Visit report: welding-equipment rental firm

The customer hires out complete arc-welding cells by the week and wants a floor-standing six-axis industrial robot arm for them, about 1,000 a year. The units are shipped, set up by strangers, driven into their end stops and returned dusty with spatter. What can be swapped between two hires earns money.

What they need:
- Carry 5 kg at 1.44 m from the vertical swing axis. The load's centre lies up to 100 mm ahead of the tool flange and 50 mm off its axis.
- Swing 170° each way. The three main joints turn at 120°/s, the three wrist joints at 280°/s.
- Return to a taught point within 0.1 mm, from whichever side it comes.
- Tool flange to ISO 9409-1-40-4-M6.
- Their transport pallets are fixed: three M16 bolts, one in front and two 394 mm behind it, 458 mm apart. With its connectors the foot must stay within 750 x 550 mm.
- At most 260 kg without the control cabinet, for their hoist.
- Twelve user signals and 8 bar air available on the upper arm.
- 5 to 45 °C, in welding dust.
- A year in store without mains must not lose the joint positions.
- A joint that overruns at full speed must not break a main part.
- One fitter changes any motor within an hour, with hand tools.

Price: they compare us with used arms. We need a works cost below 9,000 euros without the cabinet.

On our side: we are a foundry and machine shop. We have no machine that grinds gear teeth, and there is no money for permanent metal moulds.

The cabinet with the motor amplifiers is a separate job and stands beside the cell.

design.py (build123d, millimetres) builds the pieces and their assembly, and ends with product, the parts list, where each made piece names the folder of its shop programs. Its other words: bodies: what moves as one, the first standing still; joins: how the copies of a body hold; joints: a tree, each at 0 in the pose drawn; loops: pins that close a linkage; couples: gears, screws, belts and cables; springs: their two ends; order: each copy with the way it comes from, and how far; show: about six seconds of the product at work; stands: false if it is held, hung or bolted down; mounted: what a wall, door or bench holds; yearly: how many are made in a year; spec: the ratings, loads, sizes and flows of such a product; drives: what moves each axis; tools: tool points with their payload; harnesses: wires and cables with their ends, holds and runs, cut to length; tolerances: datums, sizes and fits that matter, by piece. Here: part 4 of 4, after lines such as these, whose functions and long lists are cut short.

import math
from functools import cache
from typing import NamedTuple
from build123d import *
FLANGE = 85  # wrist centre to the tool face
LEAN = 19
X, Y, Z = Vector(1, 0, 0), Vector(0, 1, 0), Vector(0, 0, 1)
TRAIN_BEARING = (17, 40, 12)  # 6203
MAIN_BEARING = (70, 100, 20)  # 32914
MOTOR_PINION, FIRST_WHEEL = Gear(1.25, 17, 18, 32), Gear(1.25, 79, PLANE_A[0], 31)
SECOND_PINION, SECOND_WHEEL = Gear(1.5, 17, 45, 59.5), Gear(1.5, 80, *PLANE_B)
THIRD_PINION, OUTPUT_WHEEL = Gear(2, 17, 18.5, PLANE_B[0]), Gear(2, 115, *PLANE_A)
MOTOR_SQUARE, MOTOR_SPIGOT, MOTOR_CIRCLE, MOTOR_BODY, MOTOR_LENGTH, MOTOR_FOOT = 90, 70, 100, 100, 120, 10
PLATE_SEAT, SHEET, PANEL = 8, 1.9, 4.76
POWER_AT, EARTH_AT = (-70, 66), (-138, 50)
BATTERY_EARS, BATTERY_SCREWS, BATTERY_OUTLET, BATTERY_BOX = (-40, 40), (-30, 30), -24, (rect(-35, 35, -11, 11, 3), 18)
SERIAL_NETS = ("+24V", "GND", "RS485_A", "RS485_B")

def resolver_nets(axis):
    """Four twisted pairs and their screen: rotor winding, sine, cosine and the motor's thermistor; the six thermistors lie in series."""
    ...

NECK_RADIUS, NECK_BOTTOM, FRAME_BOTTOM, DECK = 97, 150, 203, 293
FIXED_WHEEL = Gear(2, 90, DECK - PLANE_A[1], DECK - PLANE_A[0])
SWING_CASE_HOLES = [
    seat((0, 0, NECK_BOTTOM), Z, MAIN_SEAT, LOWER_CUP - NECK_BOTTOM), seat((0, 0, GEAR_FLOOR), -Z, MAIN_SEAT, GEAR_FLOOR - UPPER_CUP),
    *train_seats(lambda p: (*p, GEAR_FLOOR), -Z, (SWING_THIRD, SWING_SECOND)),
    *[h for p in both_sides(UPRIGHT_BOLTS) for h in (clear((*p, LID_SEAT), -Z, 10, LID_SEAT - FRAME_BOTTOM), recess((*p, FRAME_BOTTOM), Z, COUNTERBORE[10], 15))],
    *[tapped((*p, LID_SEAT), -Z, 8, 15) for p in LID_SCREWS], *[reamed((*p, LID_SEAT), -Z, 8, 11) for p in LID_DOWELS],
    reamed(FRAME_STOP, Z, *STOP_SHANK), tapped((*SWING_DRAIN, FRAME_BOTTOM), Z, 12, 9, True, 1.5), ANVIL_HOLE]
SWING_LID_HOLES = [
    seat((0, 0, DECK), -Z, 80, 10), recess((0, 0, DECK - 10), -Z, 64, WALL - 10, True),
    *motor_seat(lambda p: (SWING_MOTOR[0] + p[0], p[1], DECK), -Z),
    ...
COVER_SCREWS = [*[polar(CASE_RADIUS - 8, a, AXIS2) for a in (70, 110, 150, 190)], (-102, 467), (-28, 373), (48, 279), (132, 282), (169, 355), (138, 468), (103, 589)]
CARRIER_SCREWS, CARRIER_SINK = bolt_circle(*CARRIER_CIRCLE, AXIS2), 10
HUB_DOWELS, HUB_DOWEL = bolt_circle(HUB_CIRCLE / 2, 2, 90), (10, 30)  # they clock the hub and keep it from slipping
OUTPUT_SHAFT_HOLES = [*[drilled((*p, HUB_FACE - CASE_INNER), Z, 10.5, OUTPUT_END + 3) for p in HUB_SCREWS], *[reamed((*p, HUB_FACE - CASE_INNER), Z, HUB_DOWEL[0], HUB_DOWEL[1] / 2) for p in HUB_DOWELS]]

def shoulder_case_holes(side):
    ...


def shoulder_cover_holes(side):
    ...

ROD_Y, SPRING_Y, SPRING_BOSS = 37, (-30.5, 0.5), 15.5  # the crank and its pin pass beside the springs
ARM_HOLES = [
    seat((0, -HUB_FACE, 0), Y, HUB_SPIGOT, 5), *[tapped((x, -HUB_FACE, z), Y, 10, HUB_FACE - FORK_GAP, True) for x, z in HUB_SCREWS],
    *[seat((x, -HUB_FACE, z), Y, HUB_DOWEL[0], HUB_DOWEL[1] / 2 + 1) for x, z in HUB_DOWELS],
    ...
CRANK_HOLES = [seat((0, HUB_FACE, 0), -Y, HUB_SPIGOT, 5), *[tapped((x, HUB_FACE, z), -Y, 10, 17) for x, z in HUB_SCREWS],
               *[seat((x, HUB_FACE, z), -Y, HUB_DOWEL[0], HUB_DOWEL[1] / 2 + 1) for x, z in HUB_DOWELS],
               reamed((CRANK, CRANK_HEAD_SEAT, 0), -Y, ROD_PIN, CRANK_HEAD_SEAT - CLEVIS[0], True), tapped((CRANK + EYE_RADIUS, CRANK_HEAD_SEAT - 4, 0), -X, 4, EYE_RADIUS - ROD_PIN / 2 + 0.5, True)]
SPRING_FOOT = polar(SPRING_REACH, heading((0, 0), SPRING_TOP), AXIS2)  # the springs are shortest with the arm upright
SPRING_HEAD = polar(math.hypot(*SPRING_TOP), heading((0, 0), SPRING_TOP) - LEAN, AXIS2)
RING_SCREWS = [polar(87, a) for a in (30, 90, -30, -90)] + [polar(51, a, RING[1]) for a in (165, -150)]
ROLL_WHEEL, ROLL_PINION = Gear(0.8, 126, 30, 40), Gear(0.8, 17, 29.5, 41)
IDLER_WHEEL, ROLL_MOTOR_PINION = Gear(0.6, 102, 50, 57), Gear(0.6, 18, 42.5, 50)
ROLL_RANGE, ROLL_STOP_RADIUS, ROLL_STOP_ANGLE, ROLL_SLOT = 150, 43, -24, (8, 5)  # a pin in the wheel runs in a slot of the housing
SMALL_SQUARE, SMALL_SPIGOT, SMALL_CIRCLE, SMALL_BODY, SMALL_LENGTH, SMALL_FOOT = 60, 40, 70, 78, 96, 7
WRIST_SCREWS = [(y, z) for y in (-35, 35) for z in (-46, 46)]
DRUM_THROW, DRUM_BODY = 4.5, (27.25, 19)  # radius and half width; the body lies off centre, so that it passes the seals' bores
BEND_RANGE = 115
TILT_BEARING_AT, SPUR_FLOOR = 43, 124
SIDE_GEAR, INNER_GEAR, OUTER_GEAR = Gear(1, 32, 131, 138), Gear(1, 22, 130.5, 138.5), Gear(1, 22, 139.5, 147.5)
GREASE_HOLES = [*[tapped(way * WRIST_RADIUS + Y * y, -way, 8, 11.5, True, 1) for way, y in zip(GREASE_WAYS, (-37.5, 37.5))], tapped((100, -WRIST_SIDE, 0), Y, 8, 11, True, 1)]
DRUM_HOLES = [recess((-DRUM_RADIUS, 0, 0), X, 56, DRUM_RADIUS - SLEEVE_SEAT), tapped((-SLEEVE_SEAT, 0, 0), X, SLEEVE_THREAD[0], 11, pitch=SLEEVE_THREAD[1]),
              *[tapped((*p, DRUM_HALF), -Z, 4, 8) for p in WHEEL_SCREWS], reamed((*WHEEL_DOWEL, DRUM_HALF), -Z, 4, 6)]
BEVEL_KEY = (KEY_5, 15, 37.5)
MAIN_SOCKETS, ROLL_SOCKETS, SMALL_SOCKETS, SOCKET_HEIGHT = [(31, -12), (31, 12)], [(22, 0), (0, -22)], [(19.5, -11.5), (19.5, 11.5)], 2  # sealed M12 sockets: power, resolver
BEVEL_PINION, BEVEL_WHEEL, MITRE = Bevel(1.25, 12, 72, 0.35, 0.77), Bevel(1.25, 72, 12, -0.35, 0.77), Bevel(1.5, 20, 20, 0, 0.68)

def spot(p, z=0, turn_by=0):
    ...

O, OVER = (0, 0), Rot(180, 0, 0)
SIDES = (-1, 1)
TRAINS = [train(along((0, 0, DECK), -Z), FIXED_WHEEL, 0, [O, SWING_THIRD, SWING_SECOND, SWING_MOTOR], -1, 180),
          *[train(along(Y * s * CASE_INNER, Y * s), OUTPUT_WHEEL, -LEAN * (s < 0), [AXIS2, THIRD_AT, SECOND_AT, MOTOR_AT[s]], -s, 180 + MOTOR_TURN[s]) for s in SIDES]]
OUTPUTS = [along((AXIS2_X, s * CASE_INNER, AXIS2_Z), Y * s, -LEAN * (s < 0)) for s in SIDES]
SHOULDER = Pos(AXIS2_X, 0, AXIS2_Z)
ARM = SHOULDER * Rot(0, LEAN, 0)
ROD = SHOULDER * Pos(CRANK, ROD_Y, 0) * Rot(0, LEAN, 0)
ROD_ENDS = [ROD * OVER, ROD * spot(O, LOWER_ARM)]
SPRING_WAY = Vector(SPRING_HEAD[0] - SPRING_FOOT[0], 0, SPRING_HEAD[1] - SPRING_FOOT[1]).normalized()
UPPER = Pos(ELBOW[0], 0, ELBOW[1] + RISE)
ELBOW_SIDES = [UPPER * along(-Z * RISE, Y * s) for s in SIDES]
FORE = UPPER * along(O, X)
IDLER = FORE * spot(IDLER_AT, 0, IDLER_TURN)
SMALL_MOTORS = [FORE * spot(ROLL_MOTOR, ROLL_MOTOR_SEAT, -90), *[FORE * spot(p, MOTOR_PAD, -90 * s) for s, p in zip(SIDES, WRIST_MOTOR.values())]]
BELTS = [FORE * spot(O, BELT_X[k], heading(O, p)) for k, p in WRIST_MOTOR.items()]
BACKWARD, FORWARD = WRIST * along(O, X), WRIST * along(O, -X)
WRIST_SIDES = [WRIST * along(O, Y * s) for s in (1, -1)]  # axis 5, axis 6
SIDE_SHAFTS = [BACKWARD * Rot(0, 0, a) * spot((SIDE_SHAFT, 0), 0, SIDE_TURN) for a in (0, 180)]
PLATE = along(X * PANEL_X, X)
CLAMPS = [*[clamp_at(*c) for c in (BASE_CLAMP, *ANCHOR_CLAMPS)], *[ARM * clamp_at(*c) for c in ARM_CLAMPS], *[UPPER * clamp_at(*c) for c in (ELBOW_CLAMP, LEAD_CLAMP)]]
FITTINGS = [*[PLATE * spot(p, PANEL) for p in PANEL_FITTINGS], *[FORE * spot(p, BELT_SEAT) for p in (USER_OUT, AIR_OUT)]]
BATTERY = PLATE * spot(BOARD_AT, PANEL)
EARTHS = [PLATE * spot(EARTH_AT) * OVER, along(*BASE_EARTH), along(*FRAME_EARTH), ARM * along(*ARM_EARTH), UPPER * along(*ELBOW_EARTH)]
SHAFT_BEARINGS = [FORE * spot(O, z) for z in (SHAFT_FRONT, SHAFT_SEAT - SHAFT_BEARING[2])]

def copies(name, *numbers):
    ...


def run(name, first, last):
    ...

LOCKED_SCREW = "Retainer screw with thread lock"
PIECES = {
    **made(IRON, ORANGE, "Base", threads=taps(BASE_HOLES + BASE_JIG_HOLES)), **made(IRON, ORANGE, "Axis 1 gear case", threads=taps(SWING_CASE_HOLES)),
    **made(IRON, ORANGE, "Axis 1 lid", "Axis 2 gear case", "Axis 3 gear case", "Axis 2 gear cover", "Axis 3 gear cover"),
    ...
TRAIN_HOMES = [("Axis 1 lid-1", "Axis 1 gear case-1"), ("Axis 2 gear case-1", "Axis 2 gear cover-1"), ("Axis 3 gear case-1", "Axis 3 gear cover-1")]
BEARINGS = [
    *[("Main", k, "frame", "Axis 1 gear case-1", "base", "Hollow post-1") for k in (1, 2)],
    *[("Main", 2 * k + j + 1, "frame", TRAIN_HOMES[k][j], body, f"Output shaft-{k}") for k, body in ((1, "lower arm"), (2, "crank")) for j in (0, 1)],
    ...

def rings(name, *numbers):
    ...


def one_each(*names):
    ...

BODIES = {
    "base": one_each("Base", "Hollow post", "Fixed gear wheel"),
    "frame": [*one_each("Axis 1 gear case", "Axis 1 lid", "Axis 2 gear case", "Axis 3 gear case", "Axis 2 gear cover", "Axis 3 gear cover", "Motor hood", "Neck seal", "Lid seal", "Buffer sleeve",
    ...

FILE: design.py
for name, number, outer_body, _, inner_body, _ in BEARINGS:
    for ring, body in zip(rings(name, number), (outer_body, inner_body)):
        BODIES[body].append(ring)

# These rings slide on their seats; a nut, a shim, a wave washer or two keeper washers hold them, and that of the trunnion floats.
SLIDING = [*copies("Main bearing outer ring", 4, 6), *run("Train bearing outer ring", 1, 12), *copies("Elbow bearing inner ring", 1, 2), "Rear forearm bearing inner ring-1",
           "Intermediate bearing outer ring-1", "Drive shaft bearing outer ring-2", "Trunnion bearing inner ring-1"]
PRESSED = [  # rings drawn line to line have a transition fit; dowels, seals, needle cups and the spring pin are drawn without their oversize
    *[pair for name, k, _, outer, _, inner in BEARINGS for pair in zip(rings(name, k), (outer, inner)) if pair[0] not in SLIDING],
    *[(f"{wheel} gear wheel-{k}", f"{shaft} pinion shaft-{k}") for k in (1, 2, 3) for wheel, shaft in (("First", "Second"), ("Second", "Third"))],
    *[(f"Hub dowel-{k + 1}", f"Output shaft-{k // 2 + 1}") for k in range(4)],
    *[(f"Stop dowel-{k}", other) for k, home in enumerate(one_each("Axis 2 gear case", "Axis 3 gear case", "Lower arm", "Lower arm"), 1) for other in (home, f"Stop buffer-{k}")],
    *zip(run("Case dowel", 1, 5), one_each("Axis 1 gear case", "Axis 1 lid", "Axis 1 lid", "Axis 2 gear case", "Axis 3 gear case")),
    *zip(run("Diamond pin", 1, 5), one_each("Axis 1 gear case", "Axis 2 gear case", "Axis 3 gear case", "Axis 1 lid", "Axis 1 lid")),
    *zip(one_each("Housing dowel", "Wrist dowel") + run("Small diamond pin", 1, 2), one_each("Elbow housing", "Wrist fork") * 2),
    *[(f"{name}-{k}", home) for k in (1, 2) for name, home in (("Output seal", f"Axis {k + 1} gear case-1"), ("Elbow seal", "Elbow housing-1"),
                                                               ("Pinion needle bearing", "Wrist fork-1"), ("Trunnion seal", "Wrist fork-1"),
                                                               ("Side gear", f"Bevel pinion-{k}"), ("Output gear wheel", f"Output shaft-{k}"))],
    *[one_each(*pair) for pair in (
        ("Neck seal", "Axis 1 gear case"), ("Lid seal", "Axis 1 lid"), ("Yoke bush", "Spring yoke"), ("Upper spring pin", "Lower arm"), ("Elbow shaft", "Lower arm"),
        ("Long elbow cap", "Elbow housing"), ("Short elbow cap", "Elbow housing"), ("Intermediate gear wheel", "Intermediate pinion shaft"), ("Axis 5 drive gear", "Outer drive shaft"),
        ("Drive shaft needle bearing", "Axis 5 drive gear"), ("Axis 5 pulley", "Outer drive shaft"), ("Axis 6 drive gear", "Inner drive shaft"), ("Axis 6 pulley", "Inner drive shaft"),
        ("Roll stop spring pin", "Axis 4 gear wheel"), ("Flange seal", "Bearing sleeve"), ("Fixed gear wheel", "Hollow post"), ("Axis 4 gear wheel", "Forearm spindle"),
        ("Intermediate needle bearing", "Elbow housing"), ("Wheel dowel", "Tilting housing"), ("Stop pin", "Base"), ("Post grommet", "Hollow post"))],
    ("Post grommet-2", "Hollow post-1"), ("Mitre gear-1", "Cross shaft-1"), ("Mitre gear-2", "Tool flange-1"), ("Stop pin-2", "Axis 1 gear case-1"), ("Buffer sleeve-1", "Stop pin-2")]


def hinge(name, on, moves, place, axis=None, **more):
    return {"name": name, "type": "hinge", "on": on, "moves": moves, "at": place.position, "axis": axis or place.z_axis.direction, **more}


def spins(body, on, place):
    return hinge(body, on, body, place)


JOINTS = [
    hinge("axis 1", "base", "frame", spot(O, FRAME_BOTTOM), range=[-170, 170]),
    hinge("axis 2", "frame", "lower arm", SHOULDER, -Y, range=[LEAN - 70, LEAN + 70]),
    hinge("axis 3", "frame", "crank", OUTPUTS[1], range=[-70, 65], after={"axis 2": LEAN}),  # the range counts from square to the lower arm, wherever that stands
    hinge("elbow", "lower arm", "upper arm", ELBOW_SIDES[1]), hinge("crank pin", "crank", "tie rod", ROD, Y),
    hinge("axis 4", "upper arm", "forearm", FORE, range=[-ROLL_RANGE, ROLL_RANGE]),
    hinge("axis 5", "forearm", "tilting housing", WRIST_SIDES[0], range=[-BEND_RANGE, BEND_RANGE]),
    hinge("axis 6", "tilting housing", "flange", FORWARD, range=[-300, 300], after={"axis 2": 0, "axis 3": 0, "axis 5": 0}),
    *[spins(f"{part} {k + 1}", "frame", place) for k, t in enumerate(TRAINS) for part, place in zip(("third shaft", "second shaft", "rotor"), t)],
    *[spins(f"rotor {k + 4}", "upper arm", place) for k, place in enumerate(SMALL_MOTORS)],
    spins("intermediate shaft", "upper arm", IDLER), spins("outer shaft", "forearm", SHAFT_BEARINGS[0]), spins("inner shaft", "forearm", SHAFT_BEARINGS[0]),
    *[spins(f"side shaft {k + 5}", "forearm", place * spot(O, SPUR_FLOOR)) for k, place in enumerate(SIDE_SHAFTS)],
    spins("cross shaft", "tilting housing", WRIST_SIDES[1]), spins("bevel wheel 6", "forearm", WRIST_SIDES[1] * spot(O, BEVEL_KEY[2]))]


def geared(follows, drive, pinion, wheel, *between):
    return {"follows": follows, "drive": drive, "ratio": -wheel.teeth / pinion.teeth, "between": between}


COUPLES = [  # rotors 5 and 6 also turn with axis 4, which carries their shafts round
    geared("third shaft 1", "axis 1", THIRD_PINION, FIXED_WHEEL, "Third pinion shaft-1", "Fixed gear wheel-1"),
    *[geared(f"third shaft {k}", f"axis {k}", THIRD_PINION, OUTPUT_WHEEL, f"Third pinion shaft-{k}", f"Output gear wheel-{k - 1}") for k in (2, 3)],
    *[geared(f"second shaft {k}", f"third shaft {k}", SECOND_PINION, SECOND_WHEEL, f"Second pinion shaft-{k}", f"Second gear wheel-{k}") for k in (1, 2, 3)],
    *[geared(f"rotor {k}", f"second shaft {k}", MOTOR_PINION, FIRST_WHEEL, f"Main motor rotor-{k}", f"First gear wheel-{k}") for k in (1, 2, 3)],
    geared("intermediate shaft", "axis 4", ROLL_PINION, ROLL_WHEEL, "Intermediate pinion shaft-1", "Axis 4 gear wheel-1"),
    geared("rotor 4", "intermediate shaft", ROLL_MOTOR_PINION, IDLER_WHEEL, "Roll motor rotor-1", "Intermediate gear wheel-1"),
    geared("side shaft 5", "axis 5", BEVEL_PINION, BEVEL_WHEEL, "Bevel pinion-1", "Flanged bevel wheel-1"),
    geared("outer shaft", "side shaft 5", OUTER_GEAR, SIDE_GEAR, "Axis 5 drive gear-1", "Side gear-1"),
    {"follows": "rotor 5", "drive": "outer shaft", "between": ["Motor pulley-1", "Axis 5 pulley-1"], "belt": "Toothed belt-1"},
    geared("cross shaft", "axis 6", MITRE, MITRE, "Mitre gear-1", "Mitre gear-2"),
    geared("side shaft 6", "bevel wheel 6", BEVEL_PINION, BEVEL_WHEEL, "Bevel pinion-2", "Bevel wheel-1"),
    geared("inner shaft", "side shaft 6", INNER_GEAR, SIDE_GEAR, "Axis 6 drive gear-1", "Side gear-2"),
    {"follows": "rotor 6", "drive": "inner shaft", "between": ["Axis 6 motor pulley-1", "Axis 6 pulley-1"], "belt": "Axis 6 belt-1"}]


def put(what, way=None, travel=0, *then):
    step = {"put": [what] if isinstance(what, str) else what}
    if then:
        return {**step, "path": [way * travel, *then]}
    return {**step, "from": way, "travel": travel} if way else step


def group(name, *order):
    return {"group": name, "steps": order}


def keyed_shaft(body, place, side, *then):
    shaft, key, wheel = BODIES[body][:3]
    return group(body, put(shaft), put(key, place.x_axis.direction, 30), put(wheel, place.z_axis.direction * side, 60), *then)


def pinion_shafts(k, train):
    """The bearings are pressed on at the bench; the upper one of axis 1's third shaft has to wait for the fixed wheel."""
    far = train.third.z_axis.direction
    bearings = [put(rings("Train", 4 * k - 3 + j), far * side, 30) for j, side in enumerate((-1, 1, -1, 1))]
    return [keyed_shaft(f"third shaft {k}", train.third, 1, *bearings[1 if k == 1 else 0:2]), keyed_shaft(f"second shaft {k}", train.second, -1, *bearings[2:])]


def gear_set(k, train):
    """Wheels and bearings overlap, so the shafts are rolled into mesh from the side and go into their case together."""
    def beside(name, place):
        way = train.third.z_axis.direction
        return put(name, way.cross((place.position - train.third.position).cross(way)).normalized(), 130)
    return group(f"gear set {k}", put(f"@third shaft {k}"), beside(f"@second shaft {k}", train.second), *([beside(f"@output {k - 1}", OUTPUTS[k - 2])] if k > 1 else []))


def main_motor(k, way):
    return [put(f"Motor O-ring-{k}", way, 420), put([f"Main motor stator-{k}", f"Main motor rotor-{k}"], way, 420), put(run("Main motor screw", 4 * k - 3, 4 * k), way, 420)]


def shoulder_case(k, out):
    return group(f"case {k}", put(f"Axis {k} gear case-1"), put(f"Output seal-{k - 1}", out, 60), put(f"Main bearing outer ring-{2 * k - 1}", out, 60),
                 put([f"Case dowel-{k + 2}", f"Diamond pin-{k}"], out, 30),
                 put(run("Oil plug", 4 * k - 5, 4 * k - 2), -out, 110), put(f"Stop dowel-{k - 1}", -out, 110), put(f"Stop buffer-{k - 1}", -out, 110), *main_motor(k, -out))


def shoulder_cover(k, out):
    return group(f"cover {k}", put(f"Axis {k} gear cover-1"), put(copies("Train wave washer", 2 * k - 1, 2 * k), -out, 60), put(f"Output shim-{k - 1}", -out, 60))


def shoulder_gears(k, out):
    n = len(COVER_SCREWS)
    return [put(f"@gear set {k}", out, 140), *[put(run(name, 8 * k - 15, 8 * k - 8), out, 130) for name in ("Hub bonded seal", "Hub screw")],
            put(f"Main bearing outer ring-{2 * k}", out, 60), put(f"@cover {k}", out, 80), put(run("Cover screw", n * (k - 2) + 1, n * (k - 1)), out, 80)]


def clamp(name, k, *path):
    way = CLAMPS[k].z_axis.direction
    return [put(name, way, 1 if path else 400, *path), put(f"Clamp screw-{k + 1}", way, *((20, *path) if len(path) == 1 else (400,)))]


ARM_WAY, ARM_REAR = ARM.z_axis.direction, ARM.x_axis.direction
# Joint faces of the gear cases and the wrist, and every thread or pin that opens into them, get sealant; slotted nuts, bearing sleeve, wheel screws and set screws get thread lock,
# and the two large pulleys retaining compound. Grease keeps shims and wave washers in the covers while these go on.
# Shims and slotted nuts set the bearings and the bevel gears' meshes, the tie rod is set to the lower arm's length, and the wrist motors are slid to tension their belts.
# The bearing carrier is clamped where the lower arm, bolted to its shaft, has centred it.
# The bevel wheel of axis 6 is drawn on by a stud in the cross shaft, so that no force passes the mitre gears or a bearing's balls.
# The three main cases are then filled with oil, and the gears of axes 4 to 6 greased.
ORDER = [
    *[shaft for k, t in enumerate(TRAINS, 1) for shaft in pinion_shafts(k, t)],
    *[group(f"output {k}", put(f"Output shaft-{k}"), put(f"Output key-{k}", p.x_axis.direction, 30), put(f"Output gear wheel-{k}", -p.z_axis.direction, 80),
            put(copies("Hub dowel", 2 * k - 1, 2 * k), -p.z_axis.direction, 30),
            *[put(f"Main bearing inner ring-{2 * k + j}", p.z_axis.direction * side, 60) for j, side in ((1, -1), (2, 1))]) for k, p in enumerate(OUTPUTS, 1)],
    *[gear_set(k, t) for k, t in enumerate(TRAINS, 1)],
    group("lid", put("Axis 1 lid-1"), put("Lid seal-1", Z, 30), put("Oil plug-1", Z, 30), put(copies("Case dowel", 2, 3) + copies("Diamond pin", 4, 5), Z, 30), put("Spring anchor-1", Z, 30), put(run("Lid screw", 7, 10), -Z, 50),
          put(copies("Train wave washer", 1, 2), -Z, 30)),
    shoulder_case(2, -Y), shoulder_case(3, Y), shoulder_cover(2, -Y), shoulder_cover(3, Y),
    group("yoke", put("Spring yoke-1"), put("Yoke bush-1", Y, 30), put("Lower spring pin-1", Y, 50)),
    group("rod end 1", put(["Rod end eye-1", "Rod end ball-1"]), put("Jam nut-1", ARM_WAY, 40)),
    group("rod end 2", put(["Fine rod end eye-1", "Fine rod end ball-1"]), put("Fine jam nut-1", -ARM_WAY, 40)),
    group("tie rod", put("Tie rod-1"), put("@rod end 1", -ARM_WAY, 40), put("@rod end 2", ARM_WAY, 40)),
    group("lower arm", put("Lower arm-1"), put(copies("Stop dowel", 3, 4), Y, 100), put("Stop buffer-3", -Y, 30, X * 400), put("Stop buffer-4", Y, 70), {"put": ["Edge grommet-1"], "in_place": "threaded"},
          put(rings("Support"), Y, 80), put("Bearing carrier-1", Y, 80), put("Crank-1", -Y, 25, -Z * 200), put("@tie rod", X, 400), put("Crank pin-1", Y, 120),
          put("Pin circlip-1", -Y, 120), put("Pin screw-1", X, 400), put("Upper spring pin-1", Y, 190), put(copies("Balancing spring", 1, 2), -SPRING_WAY, 700), put("@yoke", -SPRING_WAY, 300)),
    keyed_shaft("intermediate shaft", IDLER, 1, put(rings("Intermediate"), X, 30)),
    group("forearm", put("Forearm tube-1"), put("Forearm spindle-1", X, 30), put("Wrist plate-1", -X, 30)),
    group("outer shaft", put("Outer drive shaft-1"), put(rings("Drive shaft", 1), -X, 30), put("Axis 5 drive gear-1", -X, 40), put("Drive shaft needle bearing-1", -X, 30), put(rings("Tail"), X, 20)),
    group("inner shaft", put("Inner drive shaft-1"), put("Small key-3", Y, 20), put("Axis 6 drive gear-1", -X, 30), put("Thrust washer-1", X, 630)),
    *[group(f"motor {k + 4}", put([f"Wrist motor stator-{k}", f"Wrist motor rotor-{k}"]), put(BODIES[f"rotor {k + 4}"][1], X, 40), put(f"Set screw-{k}", BELTS[k - 1].x_axis.direction, 50)) for k in (1, 2)],
    group("upper arm", put("Elbow housing-1"), put("Intermediate needle bearing-1", X, 60), put(["Roll motor stator-1", "Roll motor rotor-1"], -X, 170), put(run("Wrist motor screw", 1, 4), -X, 140),
          put(rings("Front forearm"), -X, 30), put("@forearm", -X, 170), put("Forearm shim-1", X, 60), put(rings("Rear forearm"), X, 60), put("Spindle key-1", Y, 6, X * 50),
          put("Intermediate thrust washer-1", X, 60), put("Axis 4 gear wheel-1", X, 50), put("Roll stop spring pin-1", X, 50), put("Forearm lock nut-1", X, 40), put("@intermediate shaft", X, 60),
          put("Intermediate wave washer-1", X, 30), put(["Housing dowel-1", "Small diamond pin-1"], X, 30),
          put("Belt case-1", X, 30), *[put(f"Housing screw-{k + 1}", X, 30, Vector(0, *p)) for k, p in enumerate(RING_SCREWS)], put("@outer shaft", -X, 620), put(rings("Drive shaft", 2), X, 40),
          put(copies("Keeper washer", 2, 3), X, 40), put(copies(LOCKED_SCREW, 4, 5), X, 40),
          put("Small key-2", Y, 5, X * 30), put("Axis 5 pulley-1", X, 30), put("@inner shaft", -X, 660), put("@motor 5", -X, 640), put("@motor 6", -X, 640),
          put(run("Wrist motor screw", 5, 12), -X, 620), {"put": ["Toothed belt-1"], "in_place": "wound"}, put("Small key-4", Y, 5, X * 30), put("Axis 6 pulley-1", X, 30), put("Pulley circlip-1", X, 20),
          {"put": ["Axis 6 belt-1"], "in_place": "wound"}, put("Belt cover-1", X, 50), put(run("Belt cover screw", 1, 5), X, 60), put(["User socket-2", "Air fitting-2"], X, 70),
          put(copies("Panel nut", 6, 7), -X, 20, Z * 60)),
    group("cross shaft", put("Cross shaft-1"), put("Mitre gear-1", Y, 30), put("Keeper washer-4", Y, 20), put(copies(LOCKED_SCREW, 6), Y, 20),
          put(rings("Cross shaft"), -Y, 50), put("Wheel shim-1", -Y, 40), put("Wheel key-1", X, 30)),
    group("tilting housing", put("Tilting housing-1"), put("@cross shaft", -Y, 50), put("Wheel dowel-1", Y, 40)),
    group("flange", put("Bearing sleeve-1"), put(rings("Wrist", 3), X, 30), put("Flange spacer-1", -X, 60), put(rings("Wrist", 4), -X, 30), put("Flange seal-1", -X, 30), put("Tool flange-1", -X, 90),
          put("Mitre gear-2", X, 30), put("Keeper washer-1", X, 20), put(copies(LOCKED_SCREW, 3), X, 20), put("Sleeve shim-1", X, 30)),
    group("wrist", put("Wrist fork-1"), put("@tilting housing", X, DRUM_THROW, -Y * 120), put("Trunnion seal-1", Y, 50), put("Trunnion seal-2", -Y, 50), put(rings("Trunnion"), -Y, 50),
          put("@flange", -X, 80), put(["Wrist dowel-1", "Small diamond pin-2"], X, 30), *[put(f"Grease plug-{k}", -h.way, 30) for k, h in enumerate(GREASE_HOLES, 1)],
          *[step for k in (1, 2) for step in (put(f"Bevel pinion-{k}", X, 150), put(f"Pinion needle bearing-{k}", X, 120), put(rings("Pinion", k), X, 60),
                                              put(f"Small key-{k + 4}", SIDE_SHAFTS[k - 1].x_axis.direction, 5, X * 40))],
          put("Bearing retainer-1", X, 50), put(copies(LOCKED_SCREW, 1, 2), X, 60), put(copies("Side gear", 1, 2), X, 50),
          put("Flanged bevel wheel-1", Y, 50), put(run("Wheel screw", 1, 6), Y, 40), put("Bevel wheel-1", -Y, 50),
          *[step for k, way in ((1, Y), (2, -Y)) for step in (put(rings("Wrist", k), way, 30), put(f"Wrist shim-{k}", way, 30), put(f"Wrist cover-{k}", way, 30),
                                                             put(run("Wrist cover screw", 6 * k - 5, 6 * k), way, 30))]),
    group("connector plate", put("Connector plate-1"), put("Power socket-1", X, 30), put(run("Socket screw", 1, 4), X, 50),
          put(one_each("Signal socket", "User socket", "Air fitting", "Brake release button", "Brake selector"), X, 60), put(run("Panel nut", 1, 5), -X, 30), put("Earth screw-1", -X, 30),
          put("Battery holder-1", X, 50), put(copies("Board screw", 1, 2), X, 50), put(run("Standoff", 1, 4), -X, 30), put("Measuring board-1", -X, 30), put(run("Board screw", 5, 8), -X, 40)),
    put("Axis 1 gear case-1"), put("Stop pin-2", -Z, 110), put("Buffer sleeve-1", -Z, 100), put(rings("Main", 1), -Z, 50), put("Neck seal-1", -Z, 30),
    put("Hollow post-1", -Z, 170), put("Post grommet-2", -Z, 30), put("Post spacer-1", Z, 130), put(rings("Main", 2), Z, 100), put("Post key-1", X, 10, Z * 80), put("Post key-2", -X, 10, Z * 80),
    put("@gear set 1", Z, 90), put("Fixed gear wheel-1", Z, 80), put("Post lock nut-1", Z, 50),
    put(rings("Train", 1), Z, 30), put(one_each("Case dowel", "Diamond pin"), Z, 40), put("Post grommet-1", Z, 30), put("@lid", Z, 40), put(run("Lid screw", 1, 6), Z, 420),
    put(copies("Oil plug", 2, 11), -Z, 100), *main_motor(1, Z),
    put("@case 3", Z, 20, Y * 260), put("@case 2", Z, 20, -Y * 260), put(run("Case bolt", 1, 8), -Z, 200),
    put("Base-1", -Z, 80), put(run("Post screw", 1, 12), -Z, 160), put("Stop pin-1", Z, 40, -X * 60),
    put("@lower arm", Z, 400), *shoulder_gears(2, -Y), *[put(run(name, 1, len(CARRIER_SCREWS)), Y, 180) for name in ("Carrier bonded seal", "Carrier screw")], *shoulder_gears(3, Y),
    put("Yoke washer-1", -Z, 42, -Y * 18, X * 500), put("Yoke nut-1", -Z, 38, -Y * 18, X * 500),
    put("@upper arm", Z, 150), put("Elbow shaft-1", -Y, 360),
    *[step for k, way, cap in ((1, -Y, "Long"), (2, Y, "Short")) for step in (put(f"Elbow seal-{k}", way, 200), put(rings("Elbow", k), way, 200), put(f"Elbow lock nut-{k}", way, 200),
                                                                             put(f"{cap} elbow cap-1", way, 200))],
    put("Tail pin-1", Y, 200), put("Pin circlip-2", -Y, 220), put("Pin screw-2", X, 150), put("@wrist", -X, 60), *[put(f"Wrist screw-{k + 1}", X, 30, Y * y * 7) for k, (y, _) in enumerate(WRIST_SCREWS)],
    put("@connector plate", X, 70), put(run("Plate screw", 7, 12), X, 60),
    *clamp("Trunk clamp-1", 0), *clamp("Trunk clamp-2", 1), *clamp("Cable clamp-1", 2, X * 400), *clamp("Cable clamp-2", 3, ARM_WAY * 25, ARM_REAR * 400),
    *clamp("Cable clamp-3", 4, ARM_REAR * 14, Y * 78, ARM_REAR * 160, -Y * 400), *clamp("Cable clamp-4", 5), *clamp("Cable clamp-5", 6), *clamp("Lead clamp-1", 7, -X * 600),
    *[put(f"Earth screw-{k}", p.z_axis.direction, 400) for k, p in enumerate(EARTHS[1:], 2)],
    put("Backup battery-1", X, 60), put("Battery lid-1", X, 60), put(copies("Board screw", 3, 4), X, 60),
    put("Motor hood-1", X, 280), put(run("Deck screw", 1, 4), Z, 160), put("Bottom plate-1", -Z, 30), put(run("Plate screw", 1, 6), -Z, 30)]

def end(on, by, place, **more):
    return {"on": on, "by": by, "at": place.position, "out": place.z_axis.direction, "row": place.y_axis.direction, **more}


SIGNAL_CABLE = 4.6  # across
ANGLED_PLUGS = {2: X.rotate(Axis.Y, -50), 3: X, 4: -Z}


def motor_ends(axis, stator, place, sockets, body):
    """Sealed screw-locked plugs, moulded on the sleeve or jacket; the resolver's shell carries its screen."""
    way = ANGLED_PLUGS.get(axis)
    angled = {"exit": way, "row": way.cross(place.z_axis.direction)} if way else {}
    return {f"{name} {axis}": end(stator, by, place * spot(p, -body - SOCKET_HEIGHT) * OVER, keyed="numbered sleeve", **angled)
            for name, by, p in zip(("motor", "resolver"), ("M12 power 6", "M12 12"), sockets)}


def motor_wires(axis):
    size, amps = (0.75, 4) if axis < 4 else (0.34, 1.2)
    cores = [*[(f"{phase}{axis}", colour, amps) for phase, colour in zip("UVW", ("brown", "black", "grey"))], (f"BRAKE{axis}", "red", 0.45), ("BRAKE_0V", "blue", 0.45), ("PE", "green-yellow", 0)]
    return [[net, f"power.{6 * axis - 5 + k}", f"motor {axis}.{k + 1}", f"{size} mm2 PTFE flex 600 V {colour}", load] for k, (net, colour, load) in enumerate(cores)]


def branch(*via):
    """The last run to a plug; a motor's cores lie in a sleeve."""
    return {"via": list(via), "cover": "sleeve"} if via[-1].startswith("motor") else list(via)


def signal_cable(cores, a, b, nets, amps, first=1):
    return {"kind": f"{cores} screened PTFE torsion robot cable", "d": SIGNAL_CABLE, "from": a, "to": b, "cores": [[net, str(k), str(k), CORE_COLOURS[k - 1], amps] for k, net in enumerate(nets, first)]}


def on_link(place, *points):
    return [(place * Pos(*p)).position for p in points]


# The cabinet holds the six servo amplifiers, the two-channel stop chain and its contactors; a stop cuts the motor rails and the brakes' own 24 V.
# Rails: 3 x 230 V from one amplifier for each motor (4 A, 9 A peak on axes 1 to 3; 1.2 A, 3 A peak on axes 4 to 6); 24 V 2.7 A for the brakes;
# 24 V 1 A from ahead of the stop chain for the brake release; 24 V 0.3 A for the measuring board, which makes 15 V, 5 V and 3.3 V; 3.6 V from the backup battery.
# The release feed comes in on pin 50 and passes the guarded button and the key switch, which gives it to one brake's line (pins 51 to 56, through diodes in the cabinet).
# Six fine-stranded single cores take each motor's phases, brake and earth to the power socket; every signal cable beside them is screened.
# A bonding wire runs from the socket's leading PE contact to plate, base, frame, lower arm and upper arm; each ring is a twin crimp.
# Each resolver and thermistor has screened pairs to the measuring board (J2 to J7, the screen's drain wire on pin 9), which answers the cabinet through the signal socket (J1).
# Twelve user signals and an air hose run from the connector plate to the upper arm.
# Cores and cables lie loose and greased in their braid, which fills a quarter of the post's grommets and is free round a loop in the base.
# The straight 400 mm along axis 1 alone would twist 425 degrees a metre; the signal cables bear 436, and the motors' cores 2100 or more.
# The harness is laid in the open robot and the clamps are closed round it
CORE_COLOURS = ("white", "brown", "green", "yellow", "grey", "pink", "blue", "red", "black", "violet", "grey-pink", "red-blue")
BACKS = [p * spot(O, -16) * OVER for p in FITTINGS]
CLAMP_NAMES = ("base", "frame", "branch", "arm foot", "arm middle", "arm head", "elbow", "nose")
EARTH_LEADS = {"plate earth": Z, "base earth": Y, "frame earth": -Y, "arm earth": ARM.x_axis.direction, "elbow earth": Z}
HARNESSES = [
    {"name": "Arm harness", "after": "Wrist screw-4",
     "ends": {
         "power": end("Connector plate-1", "heavy-duty 72", PLATE * spot(POWER_AT, PANEL - 12, 90) * OVER, drawn="Power socket-1"),
         "user in": end("Connector plate-1", "M12 12", BACKS[1], drawn="User socket-1"), "user out": end("Belt case-1", "M12 12", BACKS[5], drawn="User socket-2"),
         "air in": end("Air fitting-1", "fitting", BACKS[2]), "air out": end("Air fitting-2", "fitting", BACKS[6]),
         "button": end("Brake release button-1", "solder", BACKS[3], pitch=6), "selector": end("Brake selector-1", "solder", BACKS[4], pitch=2),
         **{name: {"on": f"Earth screw-{k + 1}", "by": "ring M5", "at": EARTHS[k].position, "out": way, "row": EARTHS[k].z_axis.direction} for k, (name, way) in enumerate(EARTH_LEADS.items())},
         **{f"board {k}": {"board": "Measuring board-1", "ref": f"J{k + 1}", "keyed": "numbered sleeve"} for k in range(1, 7)},
         **{n: e for k, t in enumerate(TRAINS, 1) for n, e in motor_ends(k, f"Main motor stator-{k}", t.motor, MAIN_SOCKETS, MOTOR_BODY).items()},
         **{n: e for k, stator in enumerate(("Roll motor stator-1", *copies("Wrist motor stator", 1, 2))) for n, e in motor_ends(k + 4, stator, SMALL_MOTORS[k], SMALL_SOCKETS if k else ROLL_SOCKETS, SMALL_BODY).items()}},
     "holds": {
         **{name: {"by": by, "at": p.position, "along": p.y_axis.direction, "after": by} for name, by, p in zip(CLAMP_NAMES, [*run("Trunk clamp", 1, 2), *run("Cable clamp", 1, 5), "Lead clamp-1"], CLAMPS)},
         "panel": {"at": [200, -80, 55], "along": X}, "boards": {"at": [275, 78, 87], "along": X}, "motors": {"at": [150, -35, 545], "along": [0.6, 0, -0.8]}},
     "runs": [
         *[{"via": [name, length, "panel"], "cover": "ties"} for name, length in (("power", 250), ("selector", 275), ("boards", 240))],
         *[[name, length, "panel"] for name, length in (("user in", 270), ("air in", 270), ("button", 270), ("plate earth", 280), ("base earth", 135), ("base", 51))],
         *[[f"board {k}", length, "boards"] for k, length in enumerate((125, 120, 125, 125, 120, 125), 1)],
         {"via": ["base", 945, [50, -125, 45], [-70, -130, 35], [-110, -60, 25], [-50, -12, 24], [0, 0, 75], [0, 0, 300], "frame"], "cover": "braid"},
         {"via": ["frame", 113, "branch", 101, "motors"], "cover": "sleeve"}, ["branch", 60, "frame earth"],
         *[branch("motors", length, *points, name) for name, length, *points in (
             ("motor 1", 130), ("resolver 1", 145), ("motor 2", 150), ("resolver 2", 135), ("motor 3", 235, [175, -45, 420]), ("resolver 3", 255, [172, -45, 420]))],
         {"via": ["frame", 265, "arm foot", 140, "arm middle", 445, *on_link(ARM, (-105, 20, 360), (-60, 72, 430)), "arm head", 355, "elbow"], "cover": "braid"},
         ["arm head", 100, "arm earth"], ["elbow", 70, "elbow earth"],
         *[branch("elbow", length, name) for name, length in (("motor 5", 100), ("resolver 5", 100), ("motor 6", 120), ("resolver 6", 120), ("user out", 270), ("air out", 275))],
         {"via": ["elbow", 240, *on_link(UPPER, (-58, 112, -32), (-96, 106, -66)), "nose"], "cover": "sleeve"}, branch("nose", 115, "motor 4"), ["nose", 150, "resolver 4"]],
     "wires": [*[["PE", a, f"{b}.1", "1.5 mm2 flex green-yellow"] for a, b in zip(["power.PE", *[f"{name}.1" for name in EARTH_LEADS]], EARTH_LEADS)],
               *[wire for k in range(1, 7) for wire in motor_wires(k)],
               ["RELEASE_24V", "power.50", "button.1", "0.25 mm2 red", 0.45], ["RELEASE", "button.2", "selector.7", "0.25 mm2 orange", 0.45],
               *[[f"RELEASE{k}", f"selector.{k}", f"power.{50 + k}", f"0.25 mm2 {CORE_COLOURS[k - 1]}", 0.45] for k in range(1, 7)]],
     "cables": [*[signal_cable("4x2x0.08", f"board {k}", f"resolver {k}", resolver_nets(k), 0.02) for k in range(1, 7)],
                *[signal_cable("6x0.14", "user in", "user out", [f"USER{first + k}" for k in range(6)], 0.25, first) for first in (1, 7)], {"kind": "PU hose 6x4", "d": 6, "from": "air in", "to": "air out"}]},
    {"name": "Serial lead", "after": "Measuring board-1",
     "ends": {"socket": end("Connector plate-1", "M12 4", BACKS[0], drawn="Signal socket-1"), "board": {"board": "Measuring board-1", "ref": "J1"}},
     "runs": [{"via": ["socket", 65, "board"], "cover": "twisted"}],
     "wires": [[net, f"socket.{k + 1}", f"board.{k + 1}", f"AWG26 {CORE_COLOURS[k]}", 0.3] for k, net in enumerate(SERIAL_NETS)]},
    {"name": "Battery lead", "after": "Measuring board-1",
     "ends": {"battery": end("Battery holder-1", "lead", BATTERY * Pos(BATTERY_OUTLET, 0, -PANEL - 1) * OVER, pitch=3), "board": {"board": "Measuring board-1", "ref": "J8"}},
     "runs": [["battery", 125, [398, 4, 72], [368, 4, 68], "board"]],
     "wires": [["VBAT", "battery.1", "board.1", "AWG24 red", 0.05], ["GND", "battery.2", "board.2", "AWG24 black", 0.05]]}]

# The bores that set the gears' centre distances, and the dowels that carry torque, by diameter.
# Two pinion bores at the ends of their bands take 0.022 of a mesh's 0.03 of play.
GEAR_BORES, TORQUE_DOWEL = {TRAIN_BEARING[1]: {"size": "H6", "position": 0.03}, MAIN_BEARING[1]: {"position": 0.05}}, {"size": "H7", "position": 0.02}
CASE_HOLES = [SWING_LID_HOLES, SWING_CASE_HOLES, *[holes(side) for side in SIDES for holes in (shoulder_case_holes, shoulder_cover_holes)]]
CLOSE_HOLES = [*[(home.removesuffix("-1"), holes, GEAR_BORES) for home, holes in zip(sum(TRAIN_HOMES, ()), CASE_HOLES)],
               *[(name, holes, {HUB_DOWEL[0]: TORQUE_DOWEL}) for name, holes in (("Output shaft", OUTPUT_SHAFT_HOLES), ("Lower arm", ARM_HOLES), ("Crank", CRANK_HOLES))],
               ("Tilting housing", DRUM_HOLES, {4: TORQUE_DOWEL})]

product = {
    "name": "Six-axis industrial robot arm, 5 kg, 1.44 m",
    "yearly": 1000,
    "pieces": PIECES,
    "bodies": BODIES,
    "joins": [*[[*pair, "press"] for pair in PRESSED], ["Forearm tube-1", "Forearm spindle-1", "weld"], ["Forearm tube-1", "Wrist plate-1", "weld"]],
    "joints": JOINTS,
    "loops": [{"between": ["tie rod", "upper arm"], "at": ROD_ENDS[1].position, "axis": Y},
              {"between": ["bevel wheel 6", "cross shaft"], "at": (WRIST_SIDES[1] * Pos(BEVEL_KEY[1] / 2, 0, BEVEL_KEY[2])).position, "axis": Y}],  # the key
    "couples": COUPLES,
    "springs": [{"copy": f"Balancing spring-{k + 1}", "from": ["frame", [SPRING_FOOT[0], y, SPRING_FOOT[1]]], "to": ["lower arm", [SPRING_HEAD[0], y, SPRING_HEAD[1]]]} for k, y in enumerate(SPRING_Y)],
    "drives": [  # ratios 116, 148, 148, 42, 35 and 29; each torque is what motor and gears give after losses, or the controller's lower limit
        {"joint": "axis 1", "by": ["Main motor stator-1", "Main motor rotor-1"], "rated": 280, "peak": 500, "speed": 120, "brake": True},
        {"joint": "axis 2", "by": ["Main motor stator-2", "Main motor rotor-2"], "rated": 445, "peak": 700, "speed": 120, "brake": True},
        {"joint": "axis 3", "by": ["Main motor stator-3", "Main motor rotor-3"], "rated": 200, "peak": 300, "speed": 120, "brake": True},
        {"joint": "axis 4", "by": ["Roll motor stator-1", "Roll motor rotor-1"], "rated": 24, "peak": 50, "speed": 280, "brake": True},
        {"joint": "axis 5", "by": ["Wrist motor stator-1", "Wrist motor rotor-1"], "rated": 18, "peak": 24, "speed": 280, "brake": True, "with": "axis 4"},
        {"joint": "axis 6", "by": ["Wrist motor stator-2", "Wrist motor rotor-2"], "rated": 7, "peak": 12, "speed": 280, "brake": True, "with": "axis 5"}],  # and with axis 4
    "tools": [{"on": "Tool flange-1", "at": (FORWARD * spot(O, FLANGE)).position, "payload_kg": 5}],
    "harnesses": HARNESSES,
    "order": ORDER,
    "show": [
        {"move": {"axis 1": -50, "axis 2": 55, "axis 3": -25, "axis 5": -60}, "seconds": 1.6},
        {"move": {"axis 1": 45, "axis 2": 62, "axis 3": -15, "axis 4": 35, "axis 5": -75, "axis 6": 200}, "seconds": 2.2},
        {"move": {"axis 1": 70, "axis 2": 20, "axis 3": 25, "axis 4": -90, "axis 5": 60, "axis 6": -120}, "seconds": 1.8},
        {"move": {f"axis {k}": 0 for k in range(1, 7)}, "seconds": 1.4}],
    "tolerances": {name: {"features": [{"at": h.at + h.way * h.depth / 2, **bands[round(h.d)]} for h in holes if round(h.d) in bands and h.kind in ("seat", "ream")]}
                   for name, holes, bands in CLOSE_HOLES},
    "stands": False,
    "mounted": ["Base-1"],
    "spec": {"grams": 236000, "celsius": [5, 45], "mates": [["Tool flange-1", "PCD 40"]]},
}
